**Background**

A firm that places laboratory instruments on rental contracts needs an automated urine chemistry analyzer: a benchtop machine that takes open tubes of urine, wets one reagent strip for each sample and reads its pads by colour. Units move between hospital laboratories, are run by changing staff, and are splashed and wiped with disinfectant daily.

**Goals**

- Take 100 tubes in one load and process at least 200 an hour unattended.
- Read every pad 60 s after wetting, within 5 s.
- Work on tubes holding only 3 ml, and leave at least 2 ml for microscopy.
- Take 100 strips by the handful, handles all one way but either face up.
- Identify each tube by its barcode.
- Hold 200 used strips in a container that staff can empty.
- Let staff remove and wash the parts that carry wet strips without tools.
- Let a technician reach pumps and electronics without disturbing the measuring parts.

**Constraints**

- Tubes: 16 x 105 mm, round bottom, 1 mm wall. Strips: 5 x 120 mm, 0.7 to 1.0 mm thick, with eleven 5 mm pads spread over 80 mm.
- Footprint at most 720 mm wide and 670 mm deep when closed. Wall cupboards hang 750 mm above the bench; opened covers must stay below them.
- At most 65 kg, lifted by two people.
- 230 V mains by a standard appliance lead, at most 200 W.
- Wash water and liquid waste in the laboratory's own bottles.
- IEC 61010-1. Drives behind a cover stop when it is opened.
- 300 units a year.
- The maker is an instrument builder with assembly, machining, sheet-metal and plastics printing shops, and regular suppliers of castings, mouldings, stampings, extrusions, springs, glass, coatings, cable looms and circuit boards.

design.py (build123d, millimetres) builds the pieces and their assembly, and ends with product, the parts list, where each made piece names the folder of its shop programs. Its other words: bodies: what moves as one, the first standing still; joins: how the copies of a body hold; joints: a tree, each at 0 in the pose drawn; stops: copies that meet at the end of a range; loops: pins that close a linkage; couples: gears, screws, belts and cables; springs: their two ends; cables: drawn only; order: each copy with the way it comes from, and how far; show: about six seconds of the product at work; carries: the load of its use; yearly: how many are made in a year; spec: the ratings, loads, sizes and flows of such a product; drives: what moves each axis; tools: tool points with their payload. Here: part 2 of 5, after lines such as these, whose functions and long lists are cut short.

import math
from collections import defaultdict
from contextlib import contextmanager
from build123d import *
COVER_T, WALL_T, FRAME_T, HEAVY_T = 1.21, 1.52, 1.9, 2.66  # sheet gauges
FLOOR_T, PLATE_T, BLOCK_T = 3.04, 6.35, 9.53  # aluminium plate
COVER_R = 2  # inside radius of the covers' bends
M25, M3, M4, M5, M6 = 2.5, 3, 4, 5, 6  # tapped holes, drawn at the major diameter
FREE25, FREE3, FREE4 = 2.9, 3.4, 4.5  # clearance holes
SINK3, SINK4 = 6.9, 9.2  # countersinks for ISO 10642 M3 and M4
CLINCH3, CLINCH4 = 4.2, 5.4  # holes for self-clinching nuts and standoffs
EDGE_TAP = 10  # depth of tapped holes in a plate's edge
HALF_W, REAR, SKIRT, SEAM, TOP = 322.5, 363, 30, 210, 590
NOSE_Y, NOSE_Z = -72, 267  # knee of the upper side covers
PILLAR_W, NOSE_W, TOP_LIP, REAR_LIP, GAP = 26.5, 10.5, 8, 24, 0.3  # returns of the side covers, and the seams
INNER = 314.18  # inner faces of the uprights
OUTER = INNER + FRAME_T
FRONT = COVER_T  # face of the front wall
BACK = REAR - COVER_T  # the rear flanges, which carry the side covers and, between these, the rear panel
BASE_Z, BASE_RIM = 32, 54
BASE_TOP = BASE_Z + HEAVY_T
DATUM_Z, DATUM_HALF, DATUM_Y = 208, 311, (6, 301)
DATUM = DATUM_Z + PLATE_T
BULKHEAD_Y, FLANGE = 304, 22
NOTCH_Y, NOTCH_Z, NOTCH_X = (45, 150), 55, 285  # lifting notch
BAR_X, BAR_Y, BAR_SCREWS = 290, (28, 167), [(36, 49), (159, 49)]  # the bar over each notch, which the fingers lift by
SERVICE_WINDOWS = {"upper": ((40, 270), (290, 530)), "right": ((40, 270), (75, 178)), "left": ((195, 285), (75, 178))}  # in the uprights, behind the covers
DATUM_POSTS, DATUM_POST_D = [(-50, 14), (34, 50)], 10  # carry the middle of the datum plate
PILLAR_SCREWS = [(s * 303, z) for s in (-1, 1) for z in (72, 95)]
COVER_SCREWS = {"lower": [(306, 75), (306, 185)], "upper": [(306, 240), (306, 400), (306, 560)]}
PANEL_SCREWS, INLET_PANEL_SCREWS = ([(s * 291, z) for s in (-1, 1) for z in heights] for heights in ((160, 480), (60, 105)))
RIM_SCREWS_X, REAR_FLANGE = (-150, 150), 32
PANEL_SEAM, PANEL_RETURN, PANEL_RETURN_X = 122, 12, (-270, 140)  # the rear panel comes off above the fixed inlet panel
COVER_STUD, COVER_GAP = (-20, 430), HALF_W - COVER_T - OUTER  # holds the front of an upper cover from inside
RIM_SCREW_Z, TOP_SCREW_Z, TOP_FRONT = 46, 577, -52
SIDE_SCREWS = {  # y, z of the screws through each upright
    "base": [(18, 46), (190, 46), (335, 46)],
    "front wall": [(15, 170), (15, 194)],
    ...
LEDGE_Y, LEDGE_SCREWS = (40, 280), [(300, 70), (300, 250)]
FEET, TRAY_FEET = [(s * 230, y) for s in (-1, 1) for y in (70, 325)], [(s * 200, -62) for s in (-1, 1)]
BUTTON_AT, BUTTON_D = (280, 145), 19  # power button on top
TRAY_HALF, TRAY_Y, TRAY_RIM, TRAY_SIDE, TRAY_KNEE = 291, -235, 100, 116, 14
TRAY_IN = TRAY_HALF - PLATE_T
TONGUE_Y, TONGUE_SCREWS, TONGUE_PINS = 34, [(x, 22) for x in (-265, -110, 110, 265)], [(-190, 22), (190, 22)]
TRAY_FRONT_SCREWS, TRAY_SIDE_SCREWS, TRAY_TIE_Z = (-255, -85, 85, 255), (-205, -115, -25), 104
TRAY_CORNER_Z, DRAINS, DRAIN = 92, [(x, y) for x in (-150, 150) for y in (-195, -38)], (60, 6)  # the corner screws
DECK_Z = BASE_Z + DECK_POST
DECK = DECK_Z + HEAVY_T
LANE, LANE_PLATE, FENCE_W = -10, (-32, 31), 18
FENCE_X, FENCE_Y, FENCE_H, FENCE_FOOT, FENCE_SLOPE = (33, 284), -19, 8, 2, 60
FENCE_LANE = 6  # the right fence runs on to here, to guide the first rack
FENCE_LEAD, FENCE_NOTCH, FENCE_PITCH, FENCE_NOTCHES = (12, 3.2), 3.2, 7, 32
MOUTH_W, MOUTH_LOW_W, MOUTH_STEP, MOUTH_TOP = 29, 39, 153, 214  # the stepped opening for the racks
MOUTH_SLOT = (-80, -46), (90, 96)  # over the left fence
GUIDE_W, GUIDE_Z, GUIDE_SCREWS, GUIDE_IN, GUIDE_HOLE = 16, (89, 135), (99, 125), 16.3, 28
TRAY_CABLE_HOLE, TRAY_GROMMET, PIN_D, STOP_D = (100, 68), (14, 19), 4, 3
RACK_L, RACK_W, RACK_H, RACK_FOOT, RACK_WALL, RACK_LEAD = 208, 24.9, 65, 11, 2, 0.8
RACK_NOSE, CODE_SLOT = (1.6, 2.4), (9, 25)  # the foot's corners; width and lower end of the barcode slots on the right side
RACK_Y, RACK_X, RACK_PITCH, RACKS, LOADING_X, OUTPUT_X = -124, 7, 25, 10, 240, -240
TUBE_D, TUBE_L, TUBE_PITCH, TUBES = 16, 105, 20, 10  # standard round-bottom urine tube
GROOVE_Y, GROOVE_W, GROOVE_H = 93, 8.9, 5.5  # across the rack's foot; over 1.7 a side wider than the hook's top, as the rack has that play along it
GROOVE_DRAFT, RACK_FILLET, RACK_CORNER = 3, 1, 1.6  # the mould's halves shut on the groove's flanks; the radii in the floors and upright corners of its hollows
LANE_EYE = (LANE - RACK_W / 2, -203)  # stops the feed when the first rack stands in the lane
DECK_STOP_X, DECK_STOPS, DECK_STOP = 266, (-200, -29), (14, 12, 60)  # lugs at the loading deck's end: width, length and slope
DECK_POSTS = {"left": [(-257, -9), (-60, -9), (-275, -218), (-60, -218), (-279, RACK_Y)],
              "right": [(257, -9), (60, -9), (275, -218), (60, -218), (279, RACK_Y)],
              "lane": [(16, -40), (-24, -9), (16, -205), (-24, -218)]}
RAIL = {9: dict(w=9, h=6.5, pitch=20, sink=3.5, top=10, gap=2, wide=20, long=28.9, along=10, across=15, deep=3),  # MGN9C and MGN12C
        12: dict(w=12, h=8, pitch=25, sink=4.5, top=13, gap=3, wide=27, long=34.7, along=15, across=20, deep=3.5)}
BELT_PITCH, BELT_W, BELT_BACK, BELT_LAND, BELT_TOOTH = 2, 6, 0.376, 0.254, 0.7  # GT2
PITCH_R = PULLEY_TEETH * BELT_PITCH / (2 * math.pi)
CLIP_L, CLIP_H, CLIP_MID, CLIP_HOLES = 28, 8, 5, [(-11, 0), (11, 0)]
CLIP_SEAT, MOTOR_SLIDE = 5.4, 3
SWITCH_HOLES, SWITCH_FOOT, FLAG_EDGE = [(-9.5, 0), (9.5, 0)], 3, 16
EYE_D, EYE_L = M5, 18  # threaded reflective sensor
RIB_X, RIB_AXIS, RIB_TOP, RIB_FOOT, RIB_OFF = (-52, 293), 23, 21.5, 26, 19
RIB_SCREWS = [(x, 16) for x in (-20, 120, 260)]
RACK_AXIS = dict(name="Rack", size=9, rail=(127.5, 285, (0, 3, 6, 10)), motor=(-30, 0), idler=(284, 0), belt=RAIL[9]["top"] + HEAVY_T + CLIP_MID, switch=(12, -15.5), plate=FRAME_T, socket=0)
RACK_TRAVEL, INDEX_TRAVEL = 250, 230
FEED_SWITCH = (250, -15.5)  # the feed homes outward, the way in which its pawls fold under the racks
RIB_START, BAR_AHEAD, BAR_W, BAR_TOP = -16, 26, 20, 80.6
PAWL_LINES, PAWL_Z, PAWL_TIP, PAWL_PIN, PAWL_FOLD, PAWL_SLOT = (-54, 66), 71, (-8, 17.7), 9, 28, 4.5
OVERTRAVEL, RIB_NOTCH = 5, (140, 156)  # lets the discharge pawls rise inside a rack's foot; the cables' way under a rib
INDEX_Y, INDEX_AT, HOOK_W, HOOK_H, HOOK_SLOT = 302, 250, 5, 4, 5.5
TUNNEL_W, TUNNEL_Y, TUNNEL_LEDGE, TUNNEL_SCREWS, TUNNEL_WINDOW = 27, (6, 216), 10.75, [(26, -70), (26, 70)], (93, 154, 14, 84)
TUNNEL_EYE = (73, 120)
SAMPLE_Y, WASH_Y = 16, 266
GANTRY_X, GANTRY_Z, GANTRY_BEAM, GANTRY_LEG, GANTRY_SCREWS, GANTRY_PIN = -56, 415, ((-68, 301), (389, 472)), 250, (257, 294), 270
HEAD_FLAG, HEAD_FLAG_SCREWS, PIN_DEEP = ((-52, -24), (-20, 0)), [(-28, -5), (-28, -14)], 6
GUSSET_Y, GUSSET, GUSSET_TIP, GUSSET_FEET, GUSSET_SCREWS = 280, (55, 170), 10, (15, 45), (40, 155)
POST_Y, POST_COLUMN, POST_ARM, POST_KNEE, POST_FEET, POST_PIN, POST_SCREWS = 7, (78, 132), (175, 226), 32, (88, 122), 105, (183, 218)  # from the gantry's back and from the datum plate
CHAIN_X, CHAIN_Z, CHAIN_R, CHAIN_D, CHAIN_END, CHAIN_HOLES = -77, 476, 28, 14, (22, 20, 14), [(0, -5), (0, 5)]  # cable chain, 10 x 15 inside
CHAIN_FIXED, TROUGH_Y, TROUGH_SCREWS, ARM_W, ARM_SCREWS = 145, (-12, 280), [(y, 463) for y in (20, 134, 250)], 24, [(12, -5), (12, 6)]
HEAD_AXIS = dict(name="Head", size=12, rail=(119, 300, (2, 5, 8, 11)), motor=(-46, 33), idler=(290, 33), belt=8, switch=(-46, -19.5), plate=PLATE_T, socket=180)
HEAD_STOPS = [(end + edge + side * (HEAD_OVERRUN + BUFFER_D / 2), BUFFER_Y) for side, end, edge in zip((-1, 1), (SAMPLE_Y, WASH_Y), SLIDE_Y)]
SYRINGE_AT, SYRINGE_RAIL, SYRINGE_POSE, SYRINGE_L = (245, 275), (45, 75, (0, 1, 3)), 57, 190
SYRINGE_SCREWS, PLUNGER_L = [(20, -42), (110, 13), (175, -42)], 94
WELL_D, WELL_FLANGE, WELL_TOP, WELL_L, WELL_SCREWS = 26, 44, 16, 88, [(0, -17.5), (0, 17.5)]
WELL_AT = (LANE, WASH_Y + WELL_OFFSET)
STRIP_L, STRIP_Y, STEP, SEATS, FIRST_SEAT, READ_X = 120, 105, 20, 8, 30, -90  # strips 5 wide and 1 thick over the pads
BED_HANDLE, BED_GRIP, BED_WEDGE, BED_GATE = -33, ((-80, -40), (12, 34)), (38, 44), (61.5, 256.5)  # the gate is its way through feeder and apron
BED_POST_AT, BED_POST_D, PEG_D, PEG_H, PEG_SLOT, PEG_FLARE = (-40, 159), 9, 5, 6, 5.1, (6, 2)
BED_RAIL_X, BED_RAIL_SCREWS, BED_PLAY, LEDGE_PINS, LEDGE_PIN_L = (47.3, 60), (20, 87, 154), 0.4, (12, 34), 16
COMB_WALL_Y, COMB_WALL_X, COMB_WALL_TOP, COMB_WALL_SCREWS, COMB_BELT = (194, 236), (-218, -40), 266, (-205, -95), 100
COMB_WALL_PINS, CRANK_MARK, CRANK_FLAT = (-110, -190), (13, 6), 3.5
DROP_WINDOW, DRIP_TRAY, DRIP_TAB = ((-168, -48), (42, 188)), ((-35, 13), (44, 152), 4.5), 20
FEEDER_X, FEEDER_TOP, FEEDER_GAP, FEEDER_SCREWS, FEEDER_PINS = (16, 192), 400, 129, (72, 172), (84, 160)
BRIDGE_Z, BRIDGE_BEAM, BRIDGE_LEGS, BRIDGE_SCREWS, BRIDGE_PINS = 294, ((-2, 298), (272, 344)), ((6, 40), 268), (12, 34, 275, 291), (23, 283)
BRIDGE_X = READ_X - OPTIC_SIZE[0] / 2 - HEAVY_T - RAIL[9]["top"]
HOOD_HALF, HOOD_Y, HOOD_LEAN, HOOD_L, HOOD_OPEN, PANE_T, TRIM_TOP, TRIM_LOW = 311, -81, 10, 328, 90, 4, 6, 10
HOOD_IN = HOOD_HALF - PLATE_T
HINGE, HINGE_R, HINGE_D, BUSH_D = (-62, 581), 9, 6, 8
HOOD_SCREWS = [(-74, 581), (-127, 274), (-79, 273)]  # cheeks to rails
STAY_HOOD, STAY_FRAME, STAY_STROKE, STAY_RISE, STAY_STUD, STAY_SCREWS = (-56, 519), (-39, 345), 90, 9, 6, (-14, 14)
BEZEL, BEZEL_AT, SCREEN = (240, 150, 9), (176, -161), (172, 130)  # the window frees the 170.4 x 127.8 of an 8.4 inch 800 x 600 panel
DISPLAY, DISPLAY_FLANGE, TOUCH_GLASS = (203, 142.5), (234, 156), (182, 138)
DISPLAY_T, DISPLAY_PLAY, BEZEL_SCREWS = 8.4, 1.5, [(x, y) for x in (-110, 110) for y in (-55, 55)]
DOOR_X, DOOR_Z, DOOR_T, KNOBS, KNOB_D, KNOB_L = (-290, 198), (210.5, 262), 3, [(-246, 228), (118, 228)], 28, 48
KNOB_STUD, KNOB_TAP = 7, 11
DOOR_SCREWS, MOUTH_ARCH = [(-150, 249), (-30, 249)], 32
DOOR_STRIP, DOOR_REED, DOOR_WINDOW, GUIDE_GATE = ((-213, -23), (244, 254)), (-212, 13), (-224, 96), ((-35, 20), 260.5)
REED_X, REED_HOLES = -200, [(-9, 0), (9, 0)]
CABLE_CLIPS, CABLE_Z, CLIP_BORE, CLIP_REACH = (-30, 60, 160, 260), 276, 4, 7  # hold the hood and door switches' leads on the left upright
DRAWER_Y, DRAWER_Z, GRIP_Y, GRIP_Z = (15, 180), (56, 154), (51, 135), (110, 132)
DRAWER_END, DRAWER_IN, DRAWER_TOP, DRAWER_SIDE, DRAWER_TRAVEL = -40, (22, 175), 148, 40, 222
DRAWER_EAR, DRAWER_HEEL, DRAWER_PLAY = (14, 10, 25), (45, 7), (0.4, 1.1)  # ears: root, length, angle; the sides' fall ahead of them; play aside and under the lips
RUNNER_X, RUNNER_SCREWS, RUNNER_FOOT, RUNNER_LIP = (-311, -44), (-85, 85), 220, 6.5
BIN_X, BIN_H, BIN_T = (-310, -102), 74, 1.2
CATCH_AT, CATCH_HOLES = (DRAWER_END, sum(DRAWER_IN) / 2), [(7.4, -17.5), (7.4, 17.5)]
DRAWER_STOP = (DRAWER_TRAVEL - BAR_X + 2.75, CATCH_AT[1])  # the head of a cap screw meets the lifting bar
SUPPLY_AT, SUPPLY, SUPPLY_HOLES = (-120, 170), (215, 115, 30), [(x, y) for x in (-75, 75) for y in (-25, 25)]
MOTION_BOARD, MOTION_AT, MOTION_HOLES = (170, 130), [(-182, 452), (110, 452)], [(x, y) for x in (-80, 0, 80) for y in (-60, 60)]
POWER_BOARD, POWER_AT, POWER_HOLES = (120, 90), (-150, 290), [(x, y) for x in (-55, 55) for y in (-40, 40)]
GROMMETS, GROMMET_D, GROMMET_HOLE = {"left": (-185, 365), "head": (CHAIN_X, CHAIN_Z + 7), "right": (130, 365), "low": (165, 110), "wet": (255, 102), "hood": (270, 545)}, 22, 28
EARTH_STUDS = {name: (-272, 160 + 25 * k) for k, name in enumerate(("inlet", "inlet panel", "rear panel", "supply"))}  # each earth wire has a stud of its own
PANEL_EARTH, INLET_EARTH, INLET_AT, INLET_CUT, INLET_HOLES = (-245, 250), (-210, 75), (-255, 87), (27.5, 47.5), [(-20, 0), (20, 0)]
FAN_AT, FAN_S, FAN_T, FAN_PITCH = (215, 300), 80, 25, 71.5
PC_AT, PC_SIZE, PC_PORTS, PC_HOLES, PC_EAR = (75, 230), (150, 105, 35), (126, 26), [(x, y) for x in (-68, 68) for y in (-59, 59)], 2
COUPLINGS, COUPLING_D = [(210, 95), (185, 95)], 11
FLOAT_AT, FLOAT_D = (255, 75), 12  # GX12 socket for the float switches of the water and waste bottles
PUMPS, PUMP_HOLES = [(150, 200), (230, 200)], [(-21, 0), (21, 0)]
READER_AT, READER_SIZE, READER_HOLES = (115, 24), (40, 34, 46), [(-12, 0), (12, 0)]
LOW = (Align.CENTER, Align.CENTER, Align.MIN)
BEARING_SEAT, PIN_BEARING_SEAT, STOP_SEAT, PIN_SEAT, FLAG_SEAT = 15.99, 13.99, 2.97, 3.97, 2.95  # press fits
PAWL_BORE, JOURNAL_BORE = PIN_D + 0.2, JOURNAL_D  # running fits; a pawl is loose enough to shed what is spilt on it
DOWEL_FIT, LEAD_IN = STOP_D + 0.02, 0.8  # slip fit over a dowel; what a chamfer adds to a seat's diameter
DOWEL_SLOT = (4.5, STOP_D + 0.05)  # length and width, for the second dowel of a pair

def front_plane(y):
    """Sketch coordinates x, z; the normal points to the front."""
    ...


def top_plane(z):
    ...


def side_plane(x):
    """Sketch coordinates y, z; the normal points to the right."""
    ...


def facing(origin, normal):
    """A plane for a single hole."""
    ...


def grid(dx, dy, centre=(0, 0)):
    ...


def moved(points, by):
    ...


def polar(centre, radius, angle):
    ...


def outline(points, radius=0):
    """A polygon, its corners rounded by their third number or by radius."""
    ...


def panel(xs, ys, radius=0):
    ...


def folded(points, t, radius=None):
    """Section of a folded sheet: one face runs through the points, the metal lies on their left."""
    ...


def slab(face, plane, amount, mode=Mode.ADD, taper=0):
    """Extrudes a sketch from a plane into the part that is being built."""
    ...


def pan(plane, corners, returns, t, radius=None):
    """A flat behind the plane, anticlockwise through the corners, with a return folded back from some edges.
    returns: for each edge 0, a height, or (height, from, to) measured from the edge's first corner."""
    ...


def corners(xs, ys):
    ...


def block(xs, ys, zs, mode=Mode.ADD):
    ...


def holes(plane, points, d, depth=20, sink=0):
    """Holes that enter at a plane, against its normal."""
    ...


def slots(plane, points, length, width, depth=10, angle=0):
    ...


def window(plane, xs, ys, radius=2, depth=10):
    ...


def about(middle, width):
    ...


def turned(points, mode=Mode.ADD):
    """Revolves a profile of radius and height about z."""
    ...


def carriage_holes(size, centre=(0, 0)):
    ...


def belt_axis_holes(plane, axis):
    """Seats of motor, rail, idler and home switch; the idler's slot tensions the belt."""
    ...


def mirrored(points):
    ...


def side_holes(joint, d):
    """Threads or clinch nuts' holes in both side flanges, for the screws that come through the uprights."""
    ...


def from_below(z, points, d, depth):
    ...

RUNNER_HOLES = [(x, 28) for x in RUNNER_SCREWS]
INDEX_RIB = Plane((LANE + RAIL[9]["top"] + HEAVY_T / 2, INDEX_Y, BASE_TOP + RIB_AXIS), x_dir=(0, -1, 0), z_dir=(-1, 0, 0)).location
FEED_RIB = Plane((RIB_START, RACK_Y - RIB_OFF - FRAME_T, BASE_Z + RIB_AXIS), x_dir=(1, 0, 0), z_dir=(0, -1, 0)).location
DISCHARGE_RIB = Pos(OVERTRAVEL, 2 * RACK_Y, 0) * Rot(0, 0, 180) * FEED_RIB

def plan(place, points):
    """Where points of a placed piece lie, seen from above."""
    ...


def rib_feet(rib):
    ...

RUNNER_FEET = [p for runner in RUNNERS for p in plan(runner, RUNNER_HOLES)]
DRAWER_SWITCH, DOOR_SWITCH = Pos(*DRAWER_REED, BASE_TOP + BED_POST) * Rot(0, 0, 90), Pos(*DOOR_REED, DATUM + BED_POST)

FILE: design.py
def make_base_pan():
    rim, front = BASE_RIM - BASE_Z, FRONT + WALL_T
    with BuildPart() as base:
        under = Plane((0, 0, BASE_Z), x_dir=(-1, 0, 0), z_dir=(0, 0, -1))
        pan(under, corners((-INNER, INNER), (front, BACK)), [rim, rim, (rim, REAR_FLANGE + 2, 2 * INNER - REAR_FLANGE - 2), rim], HEAVY_T)
        for xs in ((-HALF_W, -NOTCH_X), (NOTCH_X, HALF_W)):
            window(top_plane(BASE_RIM), xs, NOTCH_Y, 4, rim)
        floor = top_plane(BASE_TOP)
        holes(floor, FEET, M6)
        holes(floor, TONGUE_SCREWS + [p for pump in PUMPS for p in moved(PUMP_HOLES, pump)], M4)
        holes(floor, TONGUE_PINS, 4.2)
        holes(floor, rib_feet(INDEX_RIB) + DATUM_POSTS, FREE4)
        holes(floor, [DRAWER_STOP], 8)  # for the key of the drawer's stop screw
        holes(floor, RUNNER_FEET, FREE3)
        holes(floor, moved(CATCH_HOLES, CATCH_AT) + plan(DRAWER_SWITCH, REED_HOLES), M3)
        side_holes("base", M4)
        for x in (INNER, HEAVY_T - INNER):
            holes(side_plane(x), BAR_SCREWS, FREE4, HEAVY_T)
        for y in (front, BACK - HEAVY_T):
            holes(front_plane(y), [(x, RIM_SCREW_Z) for x in RIM_SCREWS_X], M4, HEAVY_T)
    return base.part


def side_opening(plane, drawer):
    """The lifting notch, and on the left the drawer's opening over it."""
    (a, b), (c, d) = (DRAWER_IN[0] - 2, DRAWER_IN[1] + 2), NOTCH_Y
    over = [(b, NOTCH_Z, 1), (b, DRAWER_TOP, 2), (a, DRAWER_TOP, 2), (a, NOTCH_Z, 1)] if drawer else []
    slab(outline([(c, 0), (d, 0), (d, NOTCH_Z, 4), *over, (c, NOTCH_Z, 4)]), plane, -FRAME_T, Mode.SUBTRACT)


def make_lifting_bar():  # x runs inward from the base pan's rim
    with BuildPart() as bar:
        slab(panel((0, INNER - HEAVY_T - BAR_X), BAR_Y, 2), top_plane(DRAWER_Z[0] - WALL_T), -BLOCK_T)
        for y, z in BAR_SCREWS:
            holes(facing((0, y, z), (-1, 0, 0)), [(0, 0)], M4, 14)
    return bar.part


DATUM_POST_L = DATUM_Z - BASE_TOP


def make_datum_post():
    with BuildPart() as post:
        Cylinder(DATUM_POST_D / 2, DATUM_POST_L, align=LOW)
        holes(top_plane(DATUM_POST_L), [(0, 0)], M4, EDGE_TAP)
        from_below(0, [(0, 0)], M4, EDGE_TAP)
    return post.part


FLANGE_NUTS = [p for p in PANEL_SCREWS + INLET_PANEL_SCREWS if p[0] > 0] + COVER_SCREWS["lower"] + COVER_SCREWS["upper"]
CABLE_CLIP_SCREWS = [(y, CABLE_Z + CLIP_REACH) for y in CABLE_CLIPS]


def upright(drawer):
    with BuildPart() as wall:
        face, nose = side_plane(OUTER), NOSE_Y + 2.5
        pan(face, [(3, BASE_Z), (BACK, BASE_Z), (BACK, TOP - 4), (nose, TOP - 4), (nose, NOSE_Z + 2), (3, SEAM + 2)], [0, REAR_FLANGE, 0, 0, 0, 0], FRAME_T)
        slab(outline([(nose, TOP - 6), (nose + 24, TOP - 6), (nose + 18, TOP - 1.5), (nose, TOP - 1.5, 2)]), face, -FRAME_T)  # metal over the hinge
        for name in ("upper", "left" if drawer else "right"):  # the lower ones reach the pumps and the modules' screws
            window(face, *SERVICE_WINDOWS[name], 15)
        side_opening(face, drawer)
        for joint, points in SIDE_SCREWS.items():
            holes(face, points, FREE4 if joint in ("base", "ledge") else FREE3)
        holes(face, [(STAY_FRAME[0], STAY_FRAME[1] + z) for z in STAY_SCREWS], FREE4)
        holes(face, [COVER_STUD] + BAR_SCREWS, FREE4)
        holes(face, [HINGE], BUSH_D)
        if drawer:
            holes(face, CABLE_CLIP_SCREWS, M3)
        holes(front_plane(BACK - FRAME_T), FLANGE_NUTS, CLINCH4)
    return wall.part


def make_right_upright():
    return upright(False)


def make_left_upright():
    return mirror(upright(True), about=Plane.YZ)


def make_ledge():  # carries the datum plate
    middle = sum(LEDGE_Y) / 2
    with BuildPart() as ledge:
        slab(folded([(0, -24), (0, 0), (-26, 0)], FRAME_T), front_plane(LEDGE_Y[1] - middle), LEDGE_Y[1] - LEDGE_Y[0])
        holes(Plane.YZ, [(y - middle, z - DATUM_Z) for y, z in SIDE_SCREWS["ledge"]], CLINCH4, FRAME_T)
        holes(Plane.XY, [(x - INNER, y - middle) for x, y in LEDGE_SCREWS], CLINCH4, FRAME_T)
    return ledge.part


SYRINGE_PLATE = Plane((SYRINGE_AT[0], BULKHEAD_Y - PLATE_T, SYRINGE_AT[1]), x_dir=(0, 0, 1), z_dir=(0, -1, 0)).location
SYRINGE_NUTS = [(SYRINGE_AT[0] - y, SYRINGE_AT[1] + x) for x, y in SYRINGE_SCREWS]
BOARD_POSTS = [p for at in MOTION_AT for p in moved(MOTION_HOLES, at)] + moved(POWER_HOLES, POWER_AT)


def make_bulkhead():  # keeps the electronics from the wet side
    low, high = BASE_TOP + 3, TOP - 6
    with BuildPart() as wall:
        face, sides = front_plane(BULKHEAD_Y), (FLANGE, 22, high - low - 22)
        pan(face, corners((-INNER, INNER), (low, high)), [0, sides, 0, sides], WALL_T)
        window(face, (-32, 45), (0, 86), 4)  # over the index drive
        holes(face, GROMMETS.values(), GROMMET_HOLE)
        holes(face, BOARD_POSTS + SYRINGE_NUTS + moved(PC_HOLES, PC_AT), CLINCH3)
        holes(face, EARTH_STUDS.values(), M4)
        holes(face, moved(SUPPLY_HOLES, SUPPLY_AT), FREE4)
        side_holes("bulkhead", CLINCH3)
    return wall.part


FEEDER_Y = (STRIP_Y - FEEDER_GAP / 2 - PLATE_T, STRIP_Y + FEEDER_GAP / 2)  # front faces of the side plates
TUNNEL_MID = sum(TUNNEL_Y) / 2
TUNNEL_TAPS = [(LANE + x, TUNNEL_MID + y) for x, y in mirrored(TUNNEL_SCREWS)]
MODULE_SCREWS = {"gantry": [(GANTRY_X - PLATE_T / 2, y) for y in GANTRY_SCREWS] + [(GANTRY_X - PLATE_T - x, y + PLATE_T / 2) for xs, y in ((GUSSET_FEET, GUSSET_Y), (POST_FEET, POST_Y)) for x in xs],
                 "reader": [(BRIDGE_X - PLATE_T / 2, y) for y in BRIDGE_SCREWS],
                 "bed rail": [(sum(BED_RAIL_X) / 2, y) for y in BED_RAIL_SCREWS],
                 "comb": [(x, y + PLATE_T / 2) for x in COMB_WALL_SCREWS for y in COMB_WALL_Y],
                 "feeder": [(x, y + PLATE_T / 2) for x in FEEDER_SCREWS for y in FEEDER_Y]}
MODULE_PINS = [(GANTRY_X - PLATE_T / 2, GANTRY_PIN), (GANTRY_X - PLATE_T - POST_PIN, POST_Y + PLATE_T / 2),
               *[(BRIDGE_X - PLATE_T / 2, y) for y in BRIDGE_PINS],
               *[(x, y + PLATE_T / 2) for x in COMB_WALL_PINS for y in COMB_WALL_Y],
               *[(x, FEEDER_Y[0] + PLATE_T / 2) for x in FEEDER_PINS]]  # the feeder's rear plate has none, and stands where its spacers put it
DATUM_HOSE_HOLE, HOSE_GROMMET = (195, 271), (8, 12, PLATE_T)


def make_datum_plate():
    with BuildPart() as plate:
        slab(panel((-DATUM_HALF, DATUM_HALF), DATUM_Y, 4), Plane.XY, -PLATE_T)
        window(Plane.XY, *DROP_WINDOW, 6)  # used strips fall through it
        slots(Plane.XY, [(LANE, DATUM_Y[0])], 2 * (SAMPLE_Y - DATUM_Y[0]) + 12, 12, angle=90)  # the probe's way to the tube
        holes(Plane.XY, [WELL_AT], WELL_D + 0.5)
        holes(Plane.XY, [DATUM_HOSE_HOLE], HOSE_GROMMET[1])
        holes(Plane.XY, mirrored(LEDGE_SCREWS), FREE4)
        holes(Plane.XY, DATUM_POSTS, FREE4, sink=SINK4)  # the comb slides out over them
        holes(Plane.XY, [p for points in MODULE_SCREWS.values() for p in points] + moved(READER_HOLES, READER_AT), FREE3)
        holes(Plane.XY, TUNNEL_TAPS + moved(WELL_SCREWS, WELL_AT) + moved(REED_HOLES, DOOR_REED), M3)
        holes(Plane.XY, MODULE_PINS, STOP_SEAT)
        holes(Plane.XY, [BED_POST_AT], PIN_SEAT)
    return plate.part


# ================================================================ covers
MOUTH_SCREWS = [(LANE + x, z) for x, z in mirrored([(GUIDE_HOLE, z) for z in GUIDE_SCREWS])]
TOP_SCREWS, RIM_SCREWS = ([(x, z) for x in RIM_SCREWS_X] for z in (TOP_SCREW_Z, RIM_SCREW_Z))


def make_front_wall():
    with BuildPart() as wall:
        face, height = front_plane(FRONT), SEAM - SKIRT
        pan(face, corners((-INNER, INNER), (BASE_Z, SEAM)), [0, (FLANGE, height - 52, height - 8), 0, (FLANGE, 6, 50)], WALL_T)
        half = [(5, BASE_RIM + 6), (5, DECK_Z - 2), (MOUTH_LOW_W / 2, DECK_Z - 2), (MOUTH_LOW_W / 2, MOUTH_STEP), (MOUTH_W / 2, MOUTH_STEP), (MOUTH_W / 2, MOUTH_TOP)]
        slab(outline([(LANE + x, z) for x, z in half] + [(LANE - x, z) for x, z in half[::-1]], 1), face, -WALL_T, Mode.SUBTRACT)
        window(face, *MOUTH_SLOT, 1, WALL_T)
        holes(face, RIM_SCREWS, FREE4)
        holes(face, mirrored([(TRAY_HALF - PLATE_T / 2, TRAY_TIE_Z)]), FREE3)
        holes(face, [TRAY_CABLE_HOLE], TRAY_GROMMET[1])  # for the tray's cables
        holes(face, PILLAR_SCREWS + MOUTH_SCREWS, CLINCH3)
        side_holes("front wall", CLINCH3)
    return wall.part


def lower_cover(drawer):
    with BuildPart() as cover:
        face = side_plane(HALF_W)
        pan(face, corners((0, REAR), (SKIRT, SEAM - GAP)), [0, REAR_LIP, 0, PILLAR_W], COVER_T, COVER_R)
        side_opening(face, drawer)
        holes(front_plane(0), [p for p in PILLAR_SCREWS if p[0] > 0], FREE3)
        holes(front_plane(REAR - COVER_T), COVER_SCREWS["lower"], FREE4)
    return cover.part


def make_lower_right_cover():
    return lower_cover(False)


def make_lower_left_cover():
    return mirror(lower_cover(True), about=Plane.YZ)


def make_upper_right_cover():
    with BuildPart() as cover:
        pan(side_plane(HALF_W), [(0, SEAM + GAP), (REAR, SEAM + GAP), (REAR, TOP), (NOSE_Y, TOP), (NOSE_Y, NOSE_Z)], [0, REAR_LIP, TOP_LIP, NOSE_W, (NOSE_W, 1.6, math.hypot(NOSE_Y, NOSE_Z - SEAM - GAP))], COVER_T, COVER_R)
        holes(front_plane(REAR - COVER_T), COVER_SCREWS["upper"], FREE4)
        holes(side_plane(HALF_W), [COVER_STUD], M3)  # for a flush stud, pressed in before the coat
    return cover.part


def make_upper_left_cover():
    return mirror(make_upper_right_cover(), about=Plane.YZ)


def make_top_cover():
    depth, width = BACK - TOP_FRONT, 2 * INNER
    with BuildPart() as cover:
        pan(top_plane(TOP), corners((-INNER, INNER), (TOP_FRONT, BACK)), [(10, 6, width - 6), (FLANGE, 6, depth - 8), (FLANGE, REAR_FLANGE + 2, width - REAR_FLANGE - 2), (FLANGE, 8, depth - 6)], WALL_T, COVER_R)
        holes(top_plane(TOP), [BUTTON_AT], BUTTON_D + 0.2)
        holes(front_plane(BACK - WALL_T), TOP_SCREWS, CLINCH3)
        side_holes("top", CLINCH3)
    return cover.part


PANEL_X = about(0, 2 * (HALF_W - REAR_LIP) - 1)


def make_inlet_panel():  # stays on for service, with all that brings in mains or liquid
    with BuildPart() as wall:
        face = front_plane(BACK)
        slab(panel(PANEL_X, (BASE_Z, PANEL_SEAM - GAP), 2), face, -WALL_T)
        window(face, about(INLET_AT[0], INLET_CUT[0]), about(INLET_AT[1], INLET_CUT[1]), 1)
        holes(face, COUPLINGS, COUPLING_D + 0.2)
        holes(face, [FLOAT_AT], FLOAT_D + 0.2)
        holes(face, moved(INLET_HOLES, INLET_AT), CLINCH3)
        holes(face, [INLET_EARTH], M4)
        holes(face, INLET_PANEL_SCREWS + RIM_SCREWS, FREE4)
    return wall.part


def make_rear_panel():  # comes off between the side covers, with only the fan on it
    low, (a, b) = PANEL_SEAM + GAP, PANEL_RETURN_X
    with BuildPart() as wall:
        face = front_plane(BACK)
        slab(panel(PANEL_X, (low, TOP - 0.5), 2), face, -WALL_T)
        window(face, (a - 2, b + 2), (low - 5, low + 3 * WALL_T), 0.5)
        slab(folded([(BACK + WALL_T - PANEL_RETURN, low), (BACK + WALL_T, low), (BACK + WALL_T, low + 4 * WALL_T)], WALL_T), side_plane(a), b - a)  # stiffens the free edge
        for k in range(-4, 5):  # fan grille
            slots(face, [(FAN_AT[0], FAN_AT[1] + 8 * k)], 2 * round(math.sqrt(38 ** 2 - (8 * k) ** 2)), 5)
        slots(face, [(-170 + 10 * k, z) for k in range(14) for z in (SUPPLY_AT[1], MOTION_AT[0][1])], 70, 4, angle=90)  # air inlets, clear of the mains terminals
        window(face, about(PC_AT[0], PC_PORTS[0]), about(PC_AT[1], PC_PORTS[1]), 1)
        holes(face, [PANEL_EARTH], M4)
        holes(face, TOP_SCREWS, FREE3)
        holes(face, PANEL_SCREWS + grid(FAN_PITCH, FAN_PITCH, FAN_AT), FREE4)
    return wall.part


HOOD_REAR, REED_Y = NOSE_Y - 1, -64


def make_apron():
    with BuildPart() as apron:
        face, width = front_plane(FRONT), 2 * (INNER - 2 * FRAME_T)
        pan(face, corners((-INNER, INNER), (SEAM + GAP, NOSE_Z - FRAME_T)), [0, (FLANGE, 12, 52), 0, (FLANGE, 3, 43)], FRAME_T)
        slab(folded([(HOOD_REAR, NOSE_Z + 14), (HOOD_REAR, NOSE_Z), (FRONT, NOSE_Z), (FRONT, NOSE_Z - 10)], FRAME_T), side_plane(-width / 2), width)
        window(face, DOOR_WINDOW, (SKIRT, BED_GATE[1]), 5)  # bed, comb and drip tray slide out through it
        window(face, GUIDE_GATE[0], (SKIRT, GUIDE_GATE[1]), 2)  # for the guides on the bed
        window(front_plane(HOOD_REAR), about(REED_X, 50), (NOSE_Z + 7, NOSE_Z + 20), 3, FRAME_T)  # lets the magnet's field reach the hood switch
        holes(face, KNOBS, CLINCH4)
        holes(top_plane(NOSE_Z + FRAME_T), moved(REED_HOLES, (REED_X, REED_Y)), M3, FRAME_T)
        side_holes("apron", CLINCH3)
    return apron.part


def make_service_door():
    with BuildPart() as door:
        slab(panel(DOOR_X, DOOR_Z, 1), Plane.XY, DOOR_T)
        holes(top_plane(DOOR_T), [(LANE, MOUTH_TOP - MOUTH_ARCH)], 2 * MOUTH_ARCH)  # the arch over the mouth
        holes(top_plane(DOOR_T), KNOBS, FREE4)
        holes(top_plane(DOOR_T), DOOR_SCREWS, FREE3)
    return door.part


def make_door_strip():  # carries the magnet for the door switch
    with BuildPart() as strip:
        slab(panel(*DOOR_STRIP, 2), Plane.XY, -FRAME_T)
        holes(Plane.XY, DOOR_SCREWS, M3)
    return strip.part


KNOB_PROFILE = [(0, 0), (8.5, 0), (9, 0.5), (9, 12), (KNOB_D / 2, KNOB_L - 12), (KNOB_D / 2, KNOB_L, 2), (0, KNOB_L)]


def make_knob():
    with BuildPart() as knob:
        turned(KNOB_PROFILE)
        from_below(0, [(0, 0)], M4, KNOB_TAP)  # for its steel stud
    return knob.part


def make_mouth_guide():
    with BuildPart() as guide:
        slab(folded([(0, 12), (0, 0), (GUIDE_W + WALL_T, 0)], WALL_T), top_plane((GUIDE_Z[0] - GUIDE_Z[1]) / 2), GUIDE_Z[1] - GUIDE_Z[0])
        holes(Plane.XZ, [(GUIDE_HOLE - GUIDE_IN, z - sum(GUIDE_Z) / 2) for z in GUIDE_SCREWS], FREE3)
    return guide.part


# ================================================================ hood
HOOD_FACE = Plane((0, HOOD_Y, TOP), x_dir=(1, 0, 0), z_dir=(0, -math.cos(math.radians(HOOD_LEAN)), math.sin(math.radians(HOOD_LEAN)))).location
PANE_END = HOOD_L - TRIM_LOW


def on_hood(down, inward):
    """y, z of a point down the hood's slope and behind its face."""
    return tuple((HOOD_FACE * Pos(0, -down, -inward)).position)[1:]


HOOD_BROW = [(HINGE[0] + HINGE_R, TOP, HINGE_R - 0.1), (HOOD_Y, TOP, 1), on_hood(TRIM_TOP, 0), on_hood(TRIM_TOP, PANE_T)]
HOOD_CHIN = [on_hood(PANE_END, PANE_T), (*on_hood(PANE_END, -2), 2), (on_hood(HOOD_L, -2)[0], NOSE_Z, 3), (HOOD_REAR, NOSE_Z)]
TOP_RAIL = HOOD_BROW + [on_hood(18, PANE_T), (HINGE[0] + HINGE_R, on_hood(18, PANE_T)[1], HINGE_R - 0.1)]
BOTTOM_RAIL = HOOD_CHIN + [(HOOD_REAR, NOSE_Z + 12), (-84, NOSE_Z + 12, 1), (-84, NOSE_Z + 3, 1), (-120, NOSE_Z + 3, 1), (-120, NOSE_Z + 14, 1), on_hood(PANE_END - 12, PANE_T)]
MAGNET_Y = HOOD_REAR - 5.5


def rail_ends(points, thread):
    for side in (-1, 1):
        for y, z in points:
            holes(facing((side * HOOD_IN, y, z), (side, 0, 0)), [(0, 0)], thread, EDGE_TAP)


def make_top_rail():
    with BuildPart() as rail:
        slab(outline(TOP_RAIL), side_plane(-HOOD_IN), 2 * HOOD_IN)
        rail_ends([HINGE], M5)
        rail_ends(HOOD_SCREWS[:1], M3)
    return rail.part


def make_bottom_rail():
    with BuildPart() as rail:
        slab(outline(BOTTOM_RAIL), side_plane(-HOOD_IN), 2 * HOOD_IN)
        rail_ends(HOOD_SCREWS[1:], M3)
        holes(top_plane(NOSE_Z + 12), moved(REED_HOLES, (REED_X, MAGNET_Y)), M3, 6)
    return rail.part


def make_right_cheek():
    y, z = STAY_HOOD
    with BuildPart() as cheek:
        face = side_plane(HOOD_HALF)
        slab(outline(HOOD_BROW + HOOD_CHIN + [(HOOD_REAR, z - 50, 10), (y + 10, z - 14, 10), (y + 10, z + 16, 10), (HINGE[0] + HINGE_R, z + 40, 10)]), face, -PLATE_T)
        holes(face, HOOD_SCREWS, FREE3, sink=SINK3)
        holes(face, [HINGE], 5.2)
        holes(face, [STAY_HOOD], M6)
    return cheek.part


def make_left_cheek():
    return mirror(make_right_cheek(), about=Plane.YZ)

def make_pane():
    with BuildPart() as pane:
        slab(panel((-HOOD_HALF, HOOD_HALF), (GAP - PANE_END, -TRIM_TOP - GAP)), Plane.XY, -PANE_T)
        window(Plane.XY, *(about(middle, side + DISPLAY_PLAY) for middle, side in zip(BEZEL_AT, DISPLAY)), 1.5)
        holes(Plane.XY, moved(BEZEL_SCREWS, BEZEL_AT), FREE3)
    return pane.part


BEZEL_WALL, INSERT = 2.2, (4, 4)  # heat-set M3 insert


def bezel_room():
    """The hollow behind the bezel's face, round its four bosses."""
    with BuildPart() as room:
        slab(panel(about(0, BEZEL[0] - 2 * BEZEL_WALL), about(0, BEZEL[1] - 2 * BEZEL_WALL), 3), Plane.XY, BEZEL[2] - BEZEL_WALL, taper=3)
        fillet(room.edges().group_by(Axis.Z)[-1], 0.6)
        with Locations(*BEZEL_SCREWS):
            Cone(3.5, 3.7, BEZEL[2], align=LOW, mode=Mode.SUBTRACT)
            Cylinder(INSERT[0] / 2, BEZEL[2] - BEZEL_WALL, align=LOW)
    return room.part


def make_bezel():
    with BuildPart() as bezel:
        slab(panel(about(0, BEZEL[0]), about(0, BEZEL[1]), 5), Plane.XY, BEZEL[2], taper=3)
        fillet(bezel.edges().group_by(Axis.Z)[-1], 2)
        slab(panel(about(0, SCREEN[0]), about(0, SCREEN[1])), top_plane(BEZEL[2] - BEZEL_WALL), BEZEL_WALL, Mode.SUBTRACT, taper=-25)
        add(bezel_room(), mode=Mode.SUBTRACT)
    return bezel.part


BUSH_FLANGE, BUSH_L = INNER - HOOD_HALF - 0.2, 2.7
BUSH_PROFILE = [(HINGE_D / 2 + 0.03, -BUSH_FLANGE), (6, -BUSH_FLANGE), (6, 0), (BUSH_D / 2 + 0.04, 0), (BUSH_D / 2 + 0.04, BUSH_L - 0.4), (BUSH_D / 2 - 0.3, BUSH_L), (HINGE_D / 2 + 0.03, BUSH_L)]


def make_hinge_bush():
    with BuildPart() as bush:
        turned(BUSH_PROFILE)
    return bush.part


def make_stay_block():
    with BuildPart() as pad:
        slab(panel((-10, 10), (-22, 22), 4), Plane.XY, -BLOCK_T)
        holes(Plane.XY, [(0, 0)], M6)
        holes(Plane.XY, [(0, z) for z in STAY_SCREWS], M4)
    return pad.part


# ================================================================ waste drawer
def make_drawer():
    """The ears lead it in. Their heels run under the runners' lips; ahead of them the sides fall, so that the drawn drawer can be tilted over its stop."""
    outside, bend, floor = -HALF_W - FRAME_T, 2 * FRAME_T, DRAWER_Z[0]
    (root, ear, angle), (run, fall), top = DRAWER_EAR, DRAWER_HEEL, DRAWER_Z[0] + DRAWER_SIDE
    with BuildPart() as drawer:
        length, heel = DRAWER_END - outside, DRAWER_END - root - 2
        pan(Plane((0, 0, floor), x_dir=(-1, 0, 0), z_dir=(0, 0, -1)), corners((-DRAWER_END, -outside), DRAWER_IN), [(DRAWER_SIDE, root + 2, length - 10), 22, (DRAWER_SIDE, 10, length - root - 2), (22, 14, DRAWER_IN[1] - DRAWER_IN[0] - 14)], FRAME_T)
        slab(outline([(heel, top), (outside, top), (outside, top - fall), (heel - run, top - fall)]), front_plane(DRAWER_IN[1]), DRAWER_IN[1] - DRAWER_IN[0], Mode.SUBTRACT)
        for y, side in zip(DRAWER_IN, (1, -1)):
            knee = (DRAWER_END - root, y)
            slab(folded([(heel - 1, y), knee, polar(knee, ear, side * angle)][::side], FRAME_T), top_plane(floor + 8), DRAWER_SIDE - 9)
        face = side_plane(-HALF_W)
        slab(panel(DRAWER_Y, (floor + bend + 0.5, DRAWER_Z[1]), 2), face, -FRAME_T)
        window(face, GRIP_Y, GRIP_Z, 3)
        holes(top_plane(floor + FRAME_T), [DRAWER_STOP], CLINCH3)
    return drawer.part


BIN_DRAFT, BIN_RIM, BIN_RIM_T, BIN_R = 4, 5, 1, 16


def bin_body(inset):
    """The bin's outside, or with an inset its inside; open end up."""
    lean = BIN_H * math.tan(math.radians(BIN_DRAFT))
    half = [(b - a) / 2 - BIN_RIM - lean - inset for a, b in (BIN_X, DRAWER_IN)]
    with BuildPart() as tub:
        slab(panel((-half[0], half[0]), (-half[1], half[1]), BIN_R - inset), top_plane(inset), BIN_H - inset, taper=-BIN_DRAFT)
        fillet(tub.edges().group_by(Axis.Z)[0], 10 - inset)
    return tub.part


def make_waste_bin():
    with BuildPart() as tub:
        add(bin_body(0))
        slab(panel(about(0, BIN_X[1] - BIN_X[0]), about(0, DRAWER_IN[1] - DRAWER_IN[0])), top_plane(BIN_H), -BIN_RIM_T)
        add(bin_body(BIN_T), mode=Mode.SUBTRACT)
    return tub.part


def make_drawer_runner():  # its ends reach over the lifting bar
    ledge, length = DRAWER_Z[0] - BASE_TOP, RUNNER_X[1] - RUNNER_X[0]
    lip = ledge + DRAWER_SIDE + DRAWER_PLAY[1]
    with BuildPart() as runner:
        slab(folded([(36, WALL_T), (18, WALL_T), (18, ledge), (0, ledge), (0, lip), (RUNNER_LIP, lip)], WALL_T), side_plane(-length / 2), length)
        for side in (-1, 1):
            block((side * RUNNER_FOOT / 2, side * length), (13, 40), (0, ledge), Mode.SUBTRACT)
        holes(top_plane(WALL_T), RUNNER_HOLES, CLINCH3)
    return runner.part


# ================================================================ rack tray
WALL_MID = TRAY_HALF - PLATE_T / 2
TRAY_CORNER = (TRAY_Y + PLATE_T / 2, TRAY_CORNER_Z - BASE_Z)
TRAY_WALL_SCREWS = [(x, TRAY_Y + PLATE_T / 2) for x in TRAY_FRONT_SCREWS] + mirrored([(WALL_MID, y) for y in TRAY_SIDE_SCREWS])
BAR_HOME = RIB_START + BAR_AHEAD  # the feed's crossbar at the lane
HOOK_Y = RACK_Y + GROOVE_Y


def make_tray_floor():
    with BuildPart() as floor:
        slab(outline([(-TRAY_HALF, TRAY_Y, 1), (TRAY_HALF, TRAY_Y, 1), (TRAY_HALF, FRONT), (TRAY_HALF - 14, FRONT, 3), (TRAY_HALF - 14, TONGUE_Y, 6),
                      (14 - TRAY_HALF, TONGUE_Y, 6), (14 - TRAY_HALF, FRONT, 3), (-TRAY_HALF, FRONT)]), Plane.XY, -FLOOR_T)
        window(Plane.XY, (-58, 10), (7, 2 * TONGUE_Y), 4)  # clears the screws of index drive and datum post
        slots(Plane.XY, DRAINS, *DRAIN)
        holes(Plane.XY, TRAY_WALL_SCREWS + [p for posts in DECK_POSTS.values() for p in posts], FREE3)
        holes(Plane.XY, TONGUE_SCREWS + rib_feet(FEED_RIB) + rib_feet(DISCHARGE_RIB), FREE4)
        holes(Plane.XY, TRAY_FEET, M6)
        holes(Plane.XY, TONGUE_PINS, PIN_SEAT)
    return floor.part


def edge_taps(plane, points, thread=M3):
    """Tapped holes in the lower edge of a plate that lies behind the plane."""
    for x, y in points:
        holes(facing(plane.from_local_coords((x, y, -PLATE_T / 2)), -plane.y_dir), [(0, 0)], thread, EDGE_TAP)


def dowel_seats(plane, points, depth):
    """The first dowel's hole places a piece; the second's slot only aligns it, so their distance may scatter. Both have a lead-in."""
    for at in points[:1]:
        holes(plane, [at], DOWEL_FIT, depth, DOWEL_FIT + LEAD_IN)
    for at in points[1:]:
        slots(plane, [at], *DOWEL_SLOT, depth)
        with BuildSketch() as mouth:
            with Locations(at):
                SlotOverall(*(side + LEAD_IN for side in DOWEL_SLOT))
        slab(mouth.sketch.face(), plane, -LEAD_IN / 2, Mode.SUBTRACT, taper=45)


def foot_holes(level, screws, pins):
    """Taps and dowel seats in the edge that stands on the datum plate."""
    edge_taps(Plane.XY, [(x, level) for x in screws])
    dowel_seats(front_plane(level), [(x, -PLATE_T / 2) for x in pins], PIN_DEEP)


def bearing_seats(points, d=BEARING_SEAT):
    """With a lead-in on each face of the plate."""
    holes(Plane.XY, points, d, PLATE_T, d + LEAD_IN)
    holes(Plane.YX.offset(PLATE_T), [(y, x) for x, y in points], d, PLATE_T, d + LEAD_IN)


def make_tray_front():
    with BuildPart() as wall:
        slab(panel((-TRAY_IN, TRAY_IN), (0, TRAY_RIM - BASE_Z)), Plane.XY, -PLATE_T)
        edge_taps(Plane.XY, [(x, 0) for x in TRAY_FRONT_SCREWS])
        for side in (-1, 1):
            holes(facing((side * TRAY_IN, TRAY_CORNER_Z - BASE_Z, -PLATE_T / 2), (side, 0, 0)), [(0, 0)], M3, EDGE_TAP)
    return wall.part


def make_tray_side():
    front, rim, top = TRAY_Y + PLATE_T, TRAY_RIM - BASE_Z, TRAY_SIDE - BASE_Z
    with BuildPart() as wall:
        slab(outline([(TRAY_Y, 0), (FRONT, 0), (FRONT, top), (front + TRAY_KNEE, top, 12), (front, rim), (TRAY_Y, rim)]), Plane.XY, -PLATE_T)
        holes(Plane.XY, [TRAY_CORNER], FREE3)
        edge_taps(Plane.XY, [(y, 0) for y in TRAY_SIDE_SCREWS])
        holes(side_plane(FRONT), [(TRAY_TIE_Z - BASE_Z, -PLATE_T / 2)], M3, EDGE_TAP)
    return wall.part


def deck_plate(xs, posts, fenced):
    """The racks bridge the tongue between the pawls' slots; under a hand it comes to rest on the drive rib."""
    with BuildPart() as deck:
        slab(panel(xs, (TRAY_Y + PLATE_T + GAP, FRONT - GAP), 1), Plane.XY, -HEAVY_T)
        for side in (-1, 1):  # the pawls' slots
            slots(Plane.XY, [(side * (BAR_HOME + RACK_TRAVEL / 2) - 7 + OVERTRAVEL * (side < 0), RACK_Y + side * y) for y in PAWL_LINES], RACK_TRAVEL + 24, PAWL_SLOT)
        slots(Plane.XY, [(LANE, 0)], HOOK_W + 6 - 2 * HOOK_Y, HOOK_SLOT, angle=90)  # the hook's slot
        holes(Plane.XY, [LANE_EYE], EYE_D)
        for p in posts:
            holes(Plane.XY, [p], FREE3, sink=0 if fenced and p[1] > -FENCE_W else SINK3)
    return deck.part


def make_left_deck():
    return deck_plate((GAP - TRAY_IN, LANE_PLATE[0] - GAP), DECK_POSTS["left"], True)


def make_right_deck():
    """Two lugs end the deck where the feed's pawls still rise inside the last rack's foot."""
    (width, length, slope), root = DECK_STOP, (DECK_STOP_X, 0)
    with BuildPart() as deck:
        add(deck_plate((LANE_PLATE[1] + GAP, TRAY_IN - GAP), DECK_POSTS["right"], True))
        for y in DECK_STOPS:
            window(Plane.XY, (DECK_STOP_X - 2 * HEAVY_T, TRAY_HALF), about(y, width + 2 * HEAVY_T), 1)
            slab(folded([polar(root, length, slope), root, (DECK_STOP_X - 3 * HEAVY_T, 0)], HEAVY_T), front_plane(y + width / 2), width)
    return deck.part


def make_lane_plate():
    return deck_plate(LANE_PLATE, DECK_POSTS["lane"], False)


FENCE_HOLES, FENCE_L, FENCE_MID = DECK_POSTS["right"][:2], FENCE_X[1] - FENCE_X[0], sum(FENCE_X) / 2
FENCE_SECTION = [(0, 0), (FENCE_W, 0), (FENCE_W, FENCE_H), ((FENCE_H - FENCE_FOOT) / math.tan(math.radians(FENCE_SLOPE)), FENCE_H), (0, FENCE_FOOT)]
FENCE_CUTS = [((k - (FENCE_NOTCHES - 1) / 2) * FENCE_PITCH, 0) for k in range(FENCE_NOTCHES)]


def fence(ahead):
    """Keeps the racks' grooves in line with the hook: a rack that is set down too far back slides off its slope, and one that comes from the lane meets a lead-in.
    ahead: what the right fence is longer toward the lane, where racks only leave it and need no lead-in."""
    run, back = FENCE_LEAD
    with BuildPart() as bar:
        slab(outline(FENCE_SECTION), side_plane(-FENCE_L / 2 - ahead), FENCE_L + ahead)
        for side in (1,) if ahead else (-1, 1):
            slab(outline([(side * (FENCE_L / 2 - run), 0), (side * FENCE_L / 2, 0), (side * FENCE_L / 2, back)]), Plane.XY, FENCE_H, Mode.SUBTRACT)
        more = [(FENCE_CUTS[0][0] - (k + 1) * FENCE_PITCH, 0) for k in range(int(ahead // FENCE_PITCH))]
        holes(top_plane(FENCE_H), FENCE_CUTS + more, FENCE_NOTCH)  # the toothed edge
        holes(top_plane(FENCE_H), [(x - FENCE_MID, y - FENCE_Y) for x, y in FENCE_HOLES], FREE3)
    return bar.part


def make_left_fence():
    return fence(0)


def make_right_fence():
    return fence(FENCE_X[0] - FENCE_LANE)


TUBES_AT = [(k - (TUBES - 1) / 2) * TUBE_PITCH for k in range(TUBES)]


def rack_room():
    """The hollow under the rack's foot, and the two grooves across it."""
    deep, across = RACK_FOOT - RACK_WALL - 0.2, about(0, RACK_W - 2 * RACK_WALL)
    with BuildPart() as room:
        slab(panel(across, about(0, 2 * GROOVE_Y - GROOVE_W - 3.2), RACK_CORNER), Plane.XY, deep, taper=1)
        for side in (-1, 1):
            slab(panel(across, about(side * GROOVE_Y, GROOVE_W), RACK_CORNER), Plane.XY, deep, taper=GROOVE_DRAFT)
            slab(panel(across, about(side * (RACK_L / 2 - 3.6), 3), 1.3), Plane.XY, deep, taper=1)
        fillet(room.edges().group_by(Axis.Z)[-1], RACK_FILLET)
        for side in (-1, 1):
            slab(panel(about(0, RACK_W + 4), about(side * GROOVE_Y, GROOVE_W)), Plane.XY, GROOVE_H, taper=GROOVE_DRAFT)
    return room.part


def tube_pocket():
    with BuildPart() as pocket:
        slab(panel(about(0, TUBE_D + 1.3), about(0, TUBE_D + 1.9), RACK_CORNER), top_plane(RACK_H), RACK_FOOT - RACK_H, taper=0.5)
        fillet(pocket.edges().group_by(Axis.Z)[0], RACK_FILLET)
    return pocket.part


def make_rack():
    tall, pocket = RACK_H - RACK_FOOT, tube_pocket()
    with BuildPart() as rack:
        half = [(RACK_W / 2 - RACK_NOSE[0], -RACK_L / 2), (RACK_W / 2, RACK_NOSE[1] - RACK_L / 2), (RACK_W / 2, RACK_L / 2 - RACK_NOSE[1]), (RACK_W / 2 - RACK_NOSE[0], RACK_L / 2)]
        sole = outline(half + [(-x, -y) for x, y in half], 1.2)  # its corners lead it past the waiting rack
        slab(sole, top_plane(RACK_LEAD), RACK_FOOT - RACK_LEAD, taper=1)
        slab(sole, top_plane(RACK_LEAD), -RACK_LEAD, taper=45)  # rides over the deck's seams and onto the tunnel's ledges
        foot = top_plane(RACK_FOOT)
        slab(panel(about(0, 21.6), about(0, TUBES * TUBE_PITCH + 1.6)), foot, tall, taper=0.5)
        for k in range(1, TUBES):  # a rib at each divider
            slab(panel(about(0, RACK_W - 0.6), about((k - TUBES / 2) * TUBE_PITCH, 2.2)), foot, tall, taper=0.5)
        for x, y in grid(RACK_W - 3.2, TUBES * TUBE_PITCH):  # and one at each corner
            slab(panel(about(x, 2.6), about(y, 3.2)), foot, tall, taper=0.5)
        for y in TUBES_AT:
            add(Pos(0, y) * pocket, mode=Mode.SUBTRACT)
            slab(panel((0, RACK_W), about(y, CODE_SLOT[0])), top_plane(RACK_H), CODE_SLOT[1] - RACK_H, Mode.SUBTRACT, taper=0.5)
        add(rack_room(), mode=Mode.SUBTRACT)
    return rack.part


# ================================================================ rack drives
def make_drive_rib():
    with BuildPart() as rib:
        slab(folded([(RIB_TOP, -FRAME_T), (-RIB_AXIS, -FRAME_T), (-RIB_AXIS, RIB_FOOT)][::-1], FRAME_T), side_plane(RIB_X[0]), RIB_X[1] - RIB_X[0])
        belt_axis_holes(Plane.XY, RACK_AXIS)
        holes(Plane.XY, moved(SWITCH_HOLES, FEED_SWITCH), M3, FRAME_T)
        window(top_plane(RIB_FOOT), RIB_NOTCH, (-2 * RIB_AXIS, -13), 3, RIB_FOOT + FRAME_T)
        holes(front_plane(-RIB_AXIS), RIB_SCREWS, CLINCH4, FRAME_T)
    return rib.part


def make_belt_clip():
    """Both ends of the belt are pushed into the toothed slot."""
    floor = CLIP_MID - BELT_W / 2 - 0.1
    with BuildPart() as clip:
        slab(panel(about(0, CLIP_L), (-4.4, 9.6), 1.5), Plane.XY, CLIP_H)
        block(about(0, CLIP_L), (PITCH_R - BELT_LAND - 0.02, PITCH_R + BELT_BACK + 0.1), (floor, CLIP_H), Mode.SUBTRACT)
        with Locations((0, PITCH_R - BELT_LAND, floor)):
            with GridLocations(BELT_PITCH, 1, CLIP_L // BELT_PITCH - 1, 1):
                Box(1.15, 2 * BELT_TOOTH, CLIP_H, align=LOW, mode=Mode.SUBTRACT)
        for x, y in carriage_holes(9)[1::2]:  # room for the carriage's screws
            block(about(x, 6.4), (y - 3.2, 10), (0, floor), Mode.SUBTRACT)
        slots(top_plane(CLIP_H), mirrored([(CLIP_L / 2, 0)]), CLIP_L - 2 * CLIP_HOLES[1][0] + 6.2, 6.2, CLIP_H - CLIP_SEAT)
        holes(top_plane(CLIP_H), CLIP_HOLES, FREE3)
    return clip.part


def carriage_plate_holes(clip_at=(0, 0)):
    face = top_plane(RAIL[9]["top"] + HEAVY_T)
    holes(face, carriage_holes(9), FREE3, HEAVY_T)
    holes(face, moved(CLIP_HOLES, clip_at), M3, HEAVY_T)


PAWL_PLANES = [-RIB_OFF - FRAME_T - y for y in PAWL_LINES]  # z of the pawls' middles over the rib
PAWL_Y, SHOULDER_L = PAWL_Z - BASE_Z - RIB_AXIS, 3
BAR_ENDS = (PAWL_PLANES[0] - SHOULDER_L / 2, PAWL_PLANES[1] + SHOULDER_L / 2)


def make_crossbar():
    top, face, bend = BAR_TOP - BASE_Z - RIB_AXIS, RAIL[9]["top"] + HEAVY_T, 2 * HEAVY_T
    with BuildPart() as bar:
        slab(folded([(2, BAR_ENDS[1]), (top, BAR_ENDS[1]), (top, BAR_ENDS[0]), (2, BAR_ENDS[0])], HEAVY_T), side_plane(BAR_AHEAD - BAR_W / 2), BAR_W)
        slab(folded([(top, -16), (top, face), (-FLAG_EDGE, face)], HEAVY_T), side_plane(-CLIP_L / 2), CLIP_L)
        block((0, BAR_AHEAD), (top - HEAVY_T, top), (-16, face - bend - 2))
        carriage_plate_holes()
        for z in (BAR_ENDS[0], BAR_ENDS[1] + HEAVY_T):
            holes(top_plane(z), [(BAR_AHEAD, PAWL_Y)], M3, HEAVY_T)
            holes(top_plane(z), [(BAR_AHEAD, PAWL_Y - PAWL_PIN)], STOP_SEAT, HEAVY_T)
    return bar.part


def make_pawl():
    """The tail's weight lifts the tip; the pin in the curved slot stops it both ways."""
    x, y = PAWL_TIP
    with BuildPart() as pawl:
        with BuildSketch(top_plane(-HEAVY_T / 2)):
            add(outline([(x, y), (x, 2, 2), (-11, -2, 2), (-11, -14, 3), (20, -14, 3), (20, -2, 3), (6, 5, 3), (1.5, 11, 3), (x + 2, y, 1)]))
            SlotArc(Edge.make_circle(PAWL_PIN, start_angle=271 - PAWL_FOLD, end_angle=269), STOP_D + 0.3, mode=Mode.SUBTRACT)
        extrude(amount=HEAVY_T)
        holes(top_plane(HEAVY_T / 2), [(0, 0)], PAWL_BORE)
    return pawl.part


def make_hook():
    reach, top = INDEX_Y - INDEX_AT - HOOK_Y, DECK + HOOK_H - BASE_TOP - RIB_AXIS
    (a, b), half = about(reach, HOOK_W), CLIP_L / 2
    with BuildPart() as hook:
        slab(outline([(-half, -FLAG_EDGE, 1), (half, -FLAG_EDGE, 1), (half, 8, 3), (b, 8, 3), (b, top, 1), (a, top, 1), (a, 21, 1), (-half, 21, 3)]), top_plane(RAIL[9]["top"]), HEAVY_T)
        carriage_plate_holes()
    return hook.part


def make_tunnel_wall():
    """One side of the rack's way into the body; the origin is on the lane, under the datum plate."""
    x, floor, length = TUNNEL_W / 2, DECK - DATUM_Z, TUNNEL_Y[1] - TUNNEL_Y[0]
    along, z, wide, high = TUNNEL_WINDOW
    with BuildPart() as wall:
        slab(folded([(x - TUNNEL_LEDGE, floor), (x, floor), (x, 0), (x + 19, 0)][::-1], WALL_T), front_plane(length / 2), length)
        face = side_plane(x + WALL_T)
        for side in (-1, 1):
            window(face, about(side * along, wide), about(z - DATUM_Z, high), 2, WALL_T)  # for the barcode reader
            holes(face, [(side * TUNNEL_EYE[0], TUNNEL_EYE[1] - DATUM_Z)], EYE_D, WALL_T)
        holes(Plane.XY, TUNNEL_SCREWS, FREE3, WALL_T)
    return wall.part


# ================================================================ head and syringe
def portal(beam, front, rear, level, axis):
    """A beam on a rear leg, and on a front leg if it has one; the feet are milled. y = 0 is the guide's middle."""
    (a, b), (low, high), foot = beam[0], [z - level for z in beam[1]], DATUM - level
    leg = [(front[0], low, 3), (front[0], foot), (front[1], foot), (front[1], low, 8)] if front else []
    slab(outline([(rear, low, 8), (rear, foot), (b, foot), (b, high, 4), (a, high, 4), (a, low, 3), *leg]), Plane.XY, -PLATE_T)
    belt_axis_holes(Plane.XY, axis)


GUSSET_HOLES, POST_HOLES = ([(y + PLATE_T / 2, DATUM + z - GANTRY_Z) for z in heights] for y, heights in ((GUSSET_Y, GUSSET_SCREWS), (POST_Y, POST_SCREWS)))


def make_gantry():
    with BuildPart() as gantry:
        portal(GANTRY_BEAM, None, GANTRY_LEG, GANTRY_Z, HEAD_AXIS)
        foot_holes(DATUM - GANTRY_Z, GANTRY_SCREWS, [GANTRY_PIN])
        holes(Plane.XY, GUSSET_HOLES, FREE3)
        holes(Plane.XY, POST_HOLES, FREE3, sink=SINK3)
        holes(Plane.XY, moved(TROUGH_SCREWS, (0, -GANTRY_Z)), M3)
        holes(Plane.XY, HEAD_STOPS, M5)
    return gantry.part


def make_gantry_post():
    """Carries the gantry's front from the left, over the reader, and leaves the bed's way free; the origin is on the datum plate, under the gantry's back."""
    (near, far), (low, high) = POST_COLUMN, POST_ARM
    with BuildPart() as post:
        slab(outline([(-far, 0), (-near, 0), (-near, low, 15), (0, low), (0, high), (POST_KNEE - far, high, 10), (-far, high - POST_KNEE, 10)]), Plane.XY, -PLATE_T)
        foot_holes(0, [-x for x in POST_FEET], [-POST_PIN])
        for z in POST_SCREWS:
            holes(facing((0, z, -PLATE_T / 2), (1, 0, 0)), [(0, 0)], M3, EDGE_TAP)
    return post.part


def make_gusset():
    """Its two milled edges hold the gantry's leg square; the origin is their corner."""
    run, rise = GUSSET
    with BuildPart() as gusset:
        slab(outline([(0, 0), (0, rise), (-GUSSET_TIP, rise, 3), (-run, GUSSET_TIP, 3), (-run, 0)]), Plane.XY, -PLATE_T)
        edge_taps(Plane.XY, [(-x, 0) for x in GUSSET_FEET])
        for z in GUSSET_SCREWS:
            holes(facing((0, z, -PLATE_T / 2), (1, 0, 0)), [(0, 0)], M3, EDGE_TAP)
    return gusset.part


CHAIN_EDGE, ARM_Z = CHAIN_X - CHAIN_END[0] / 2 - 2, CHAIN_Z + 2 * CHAIN_R
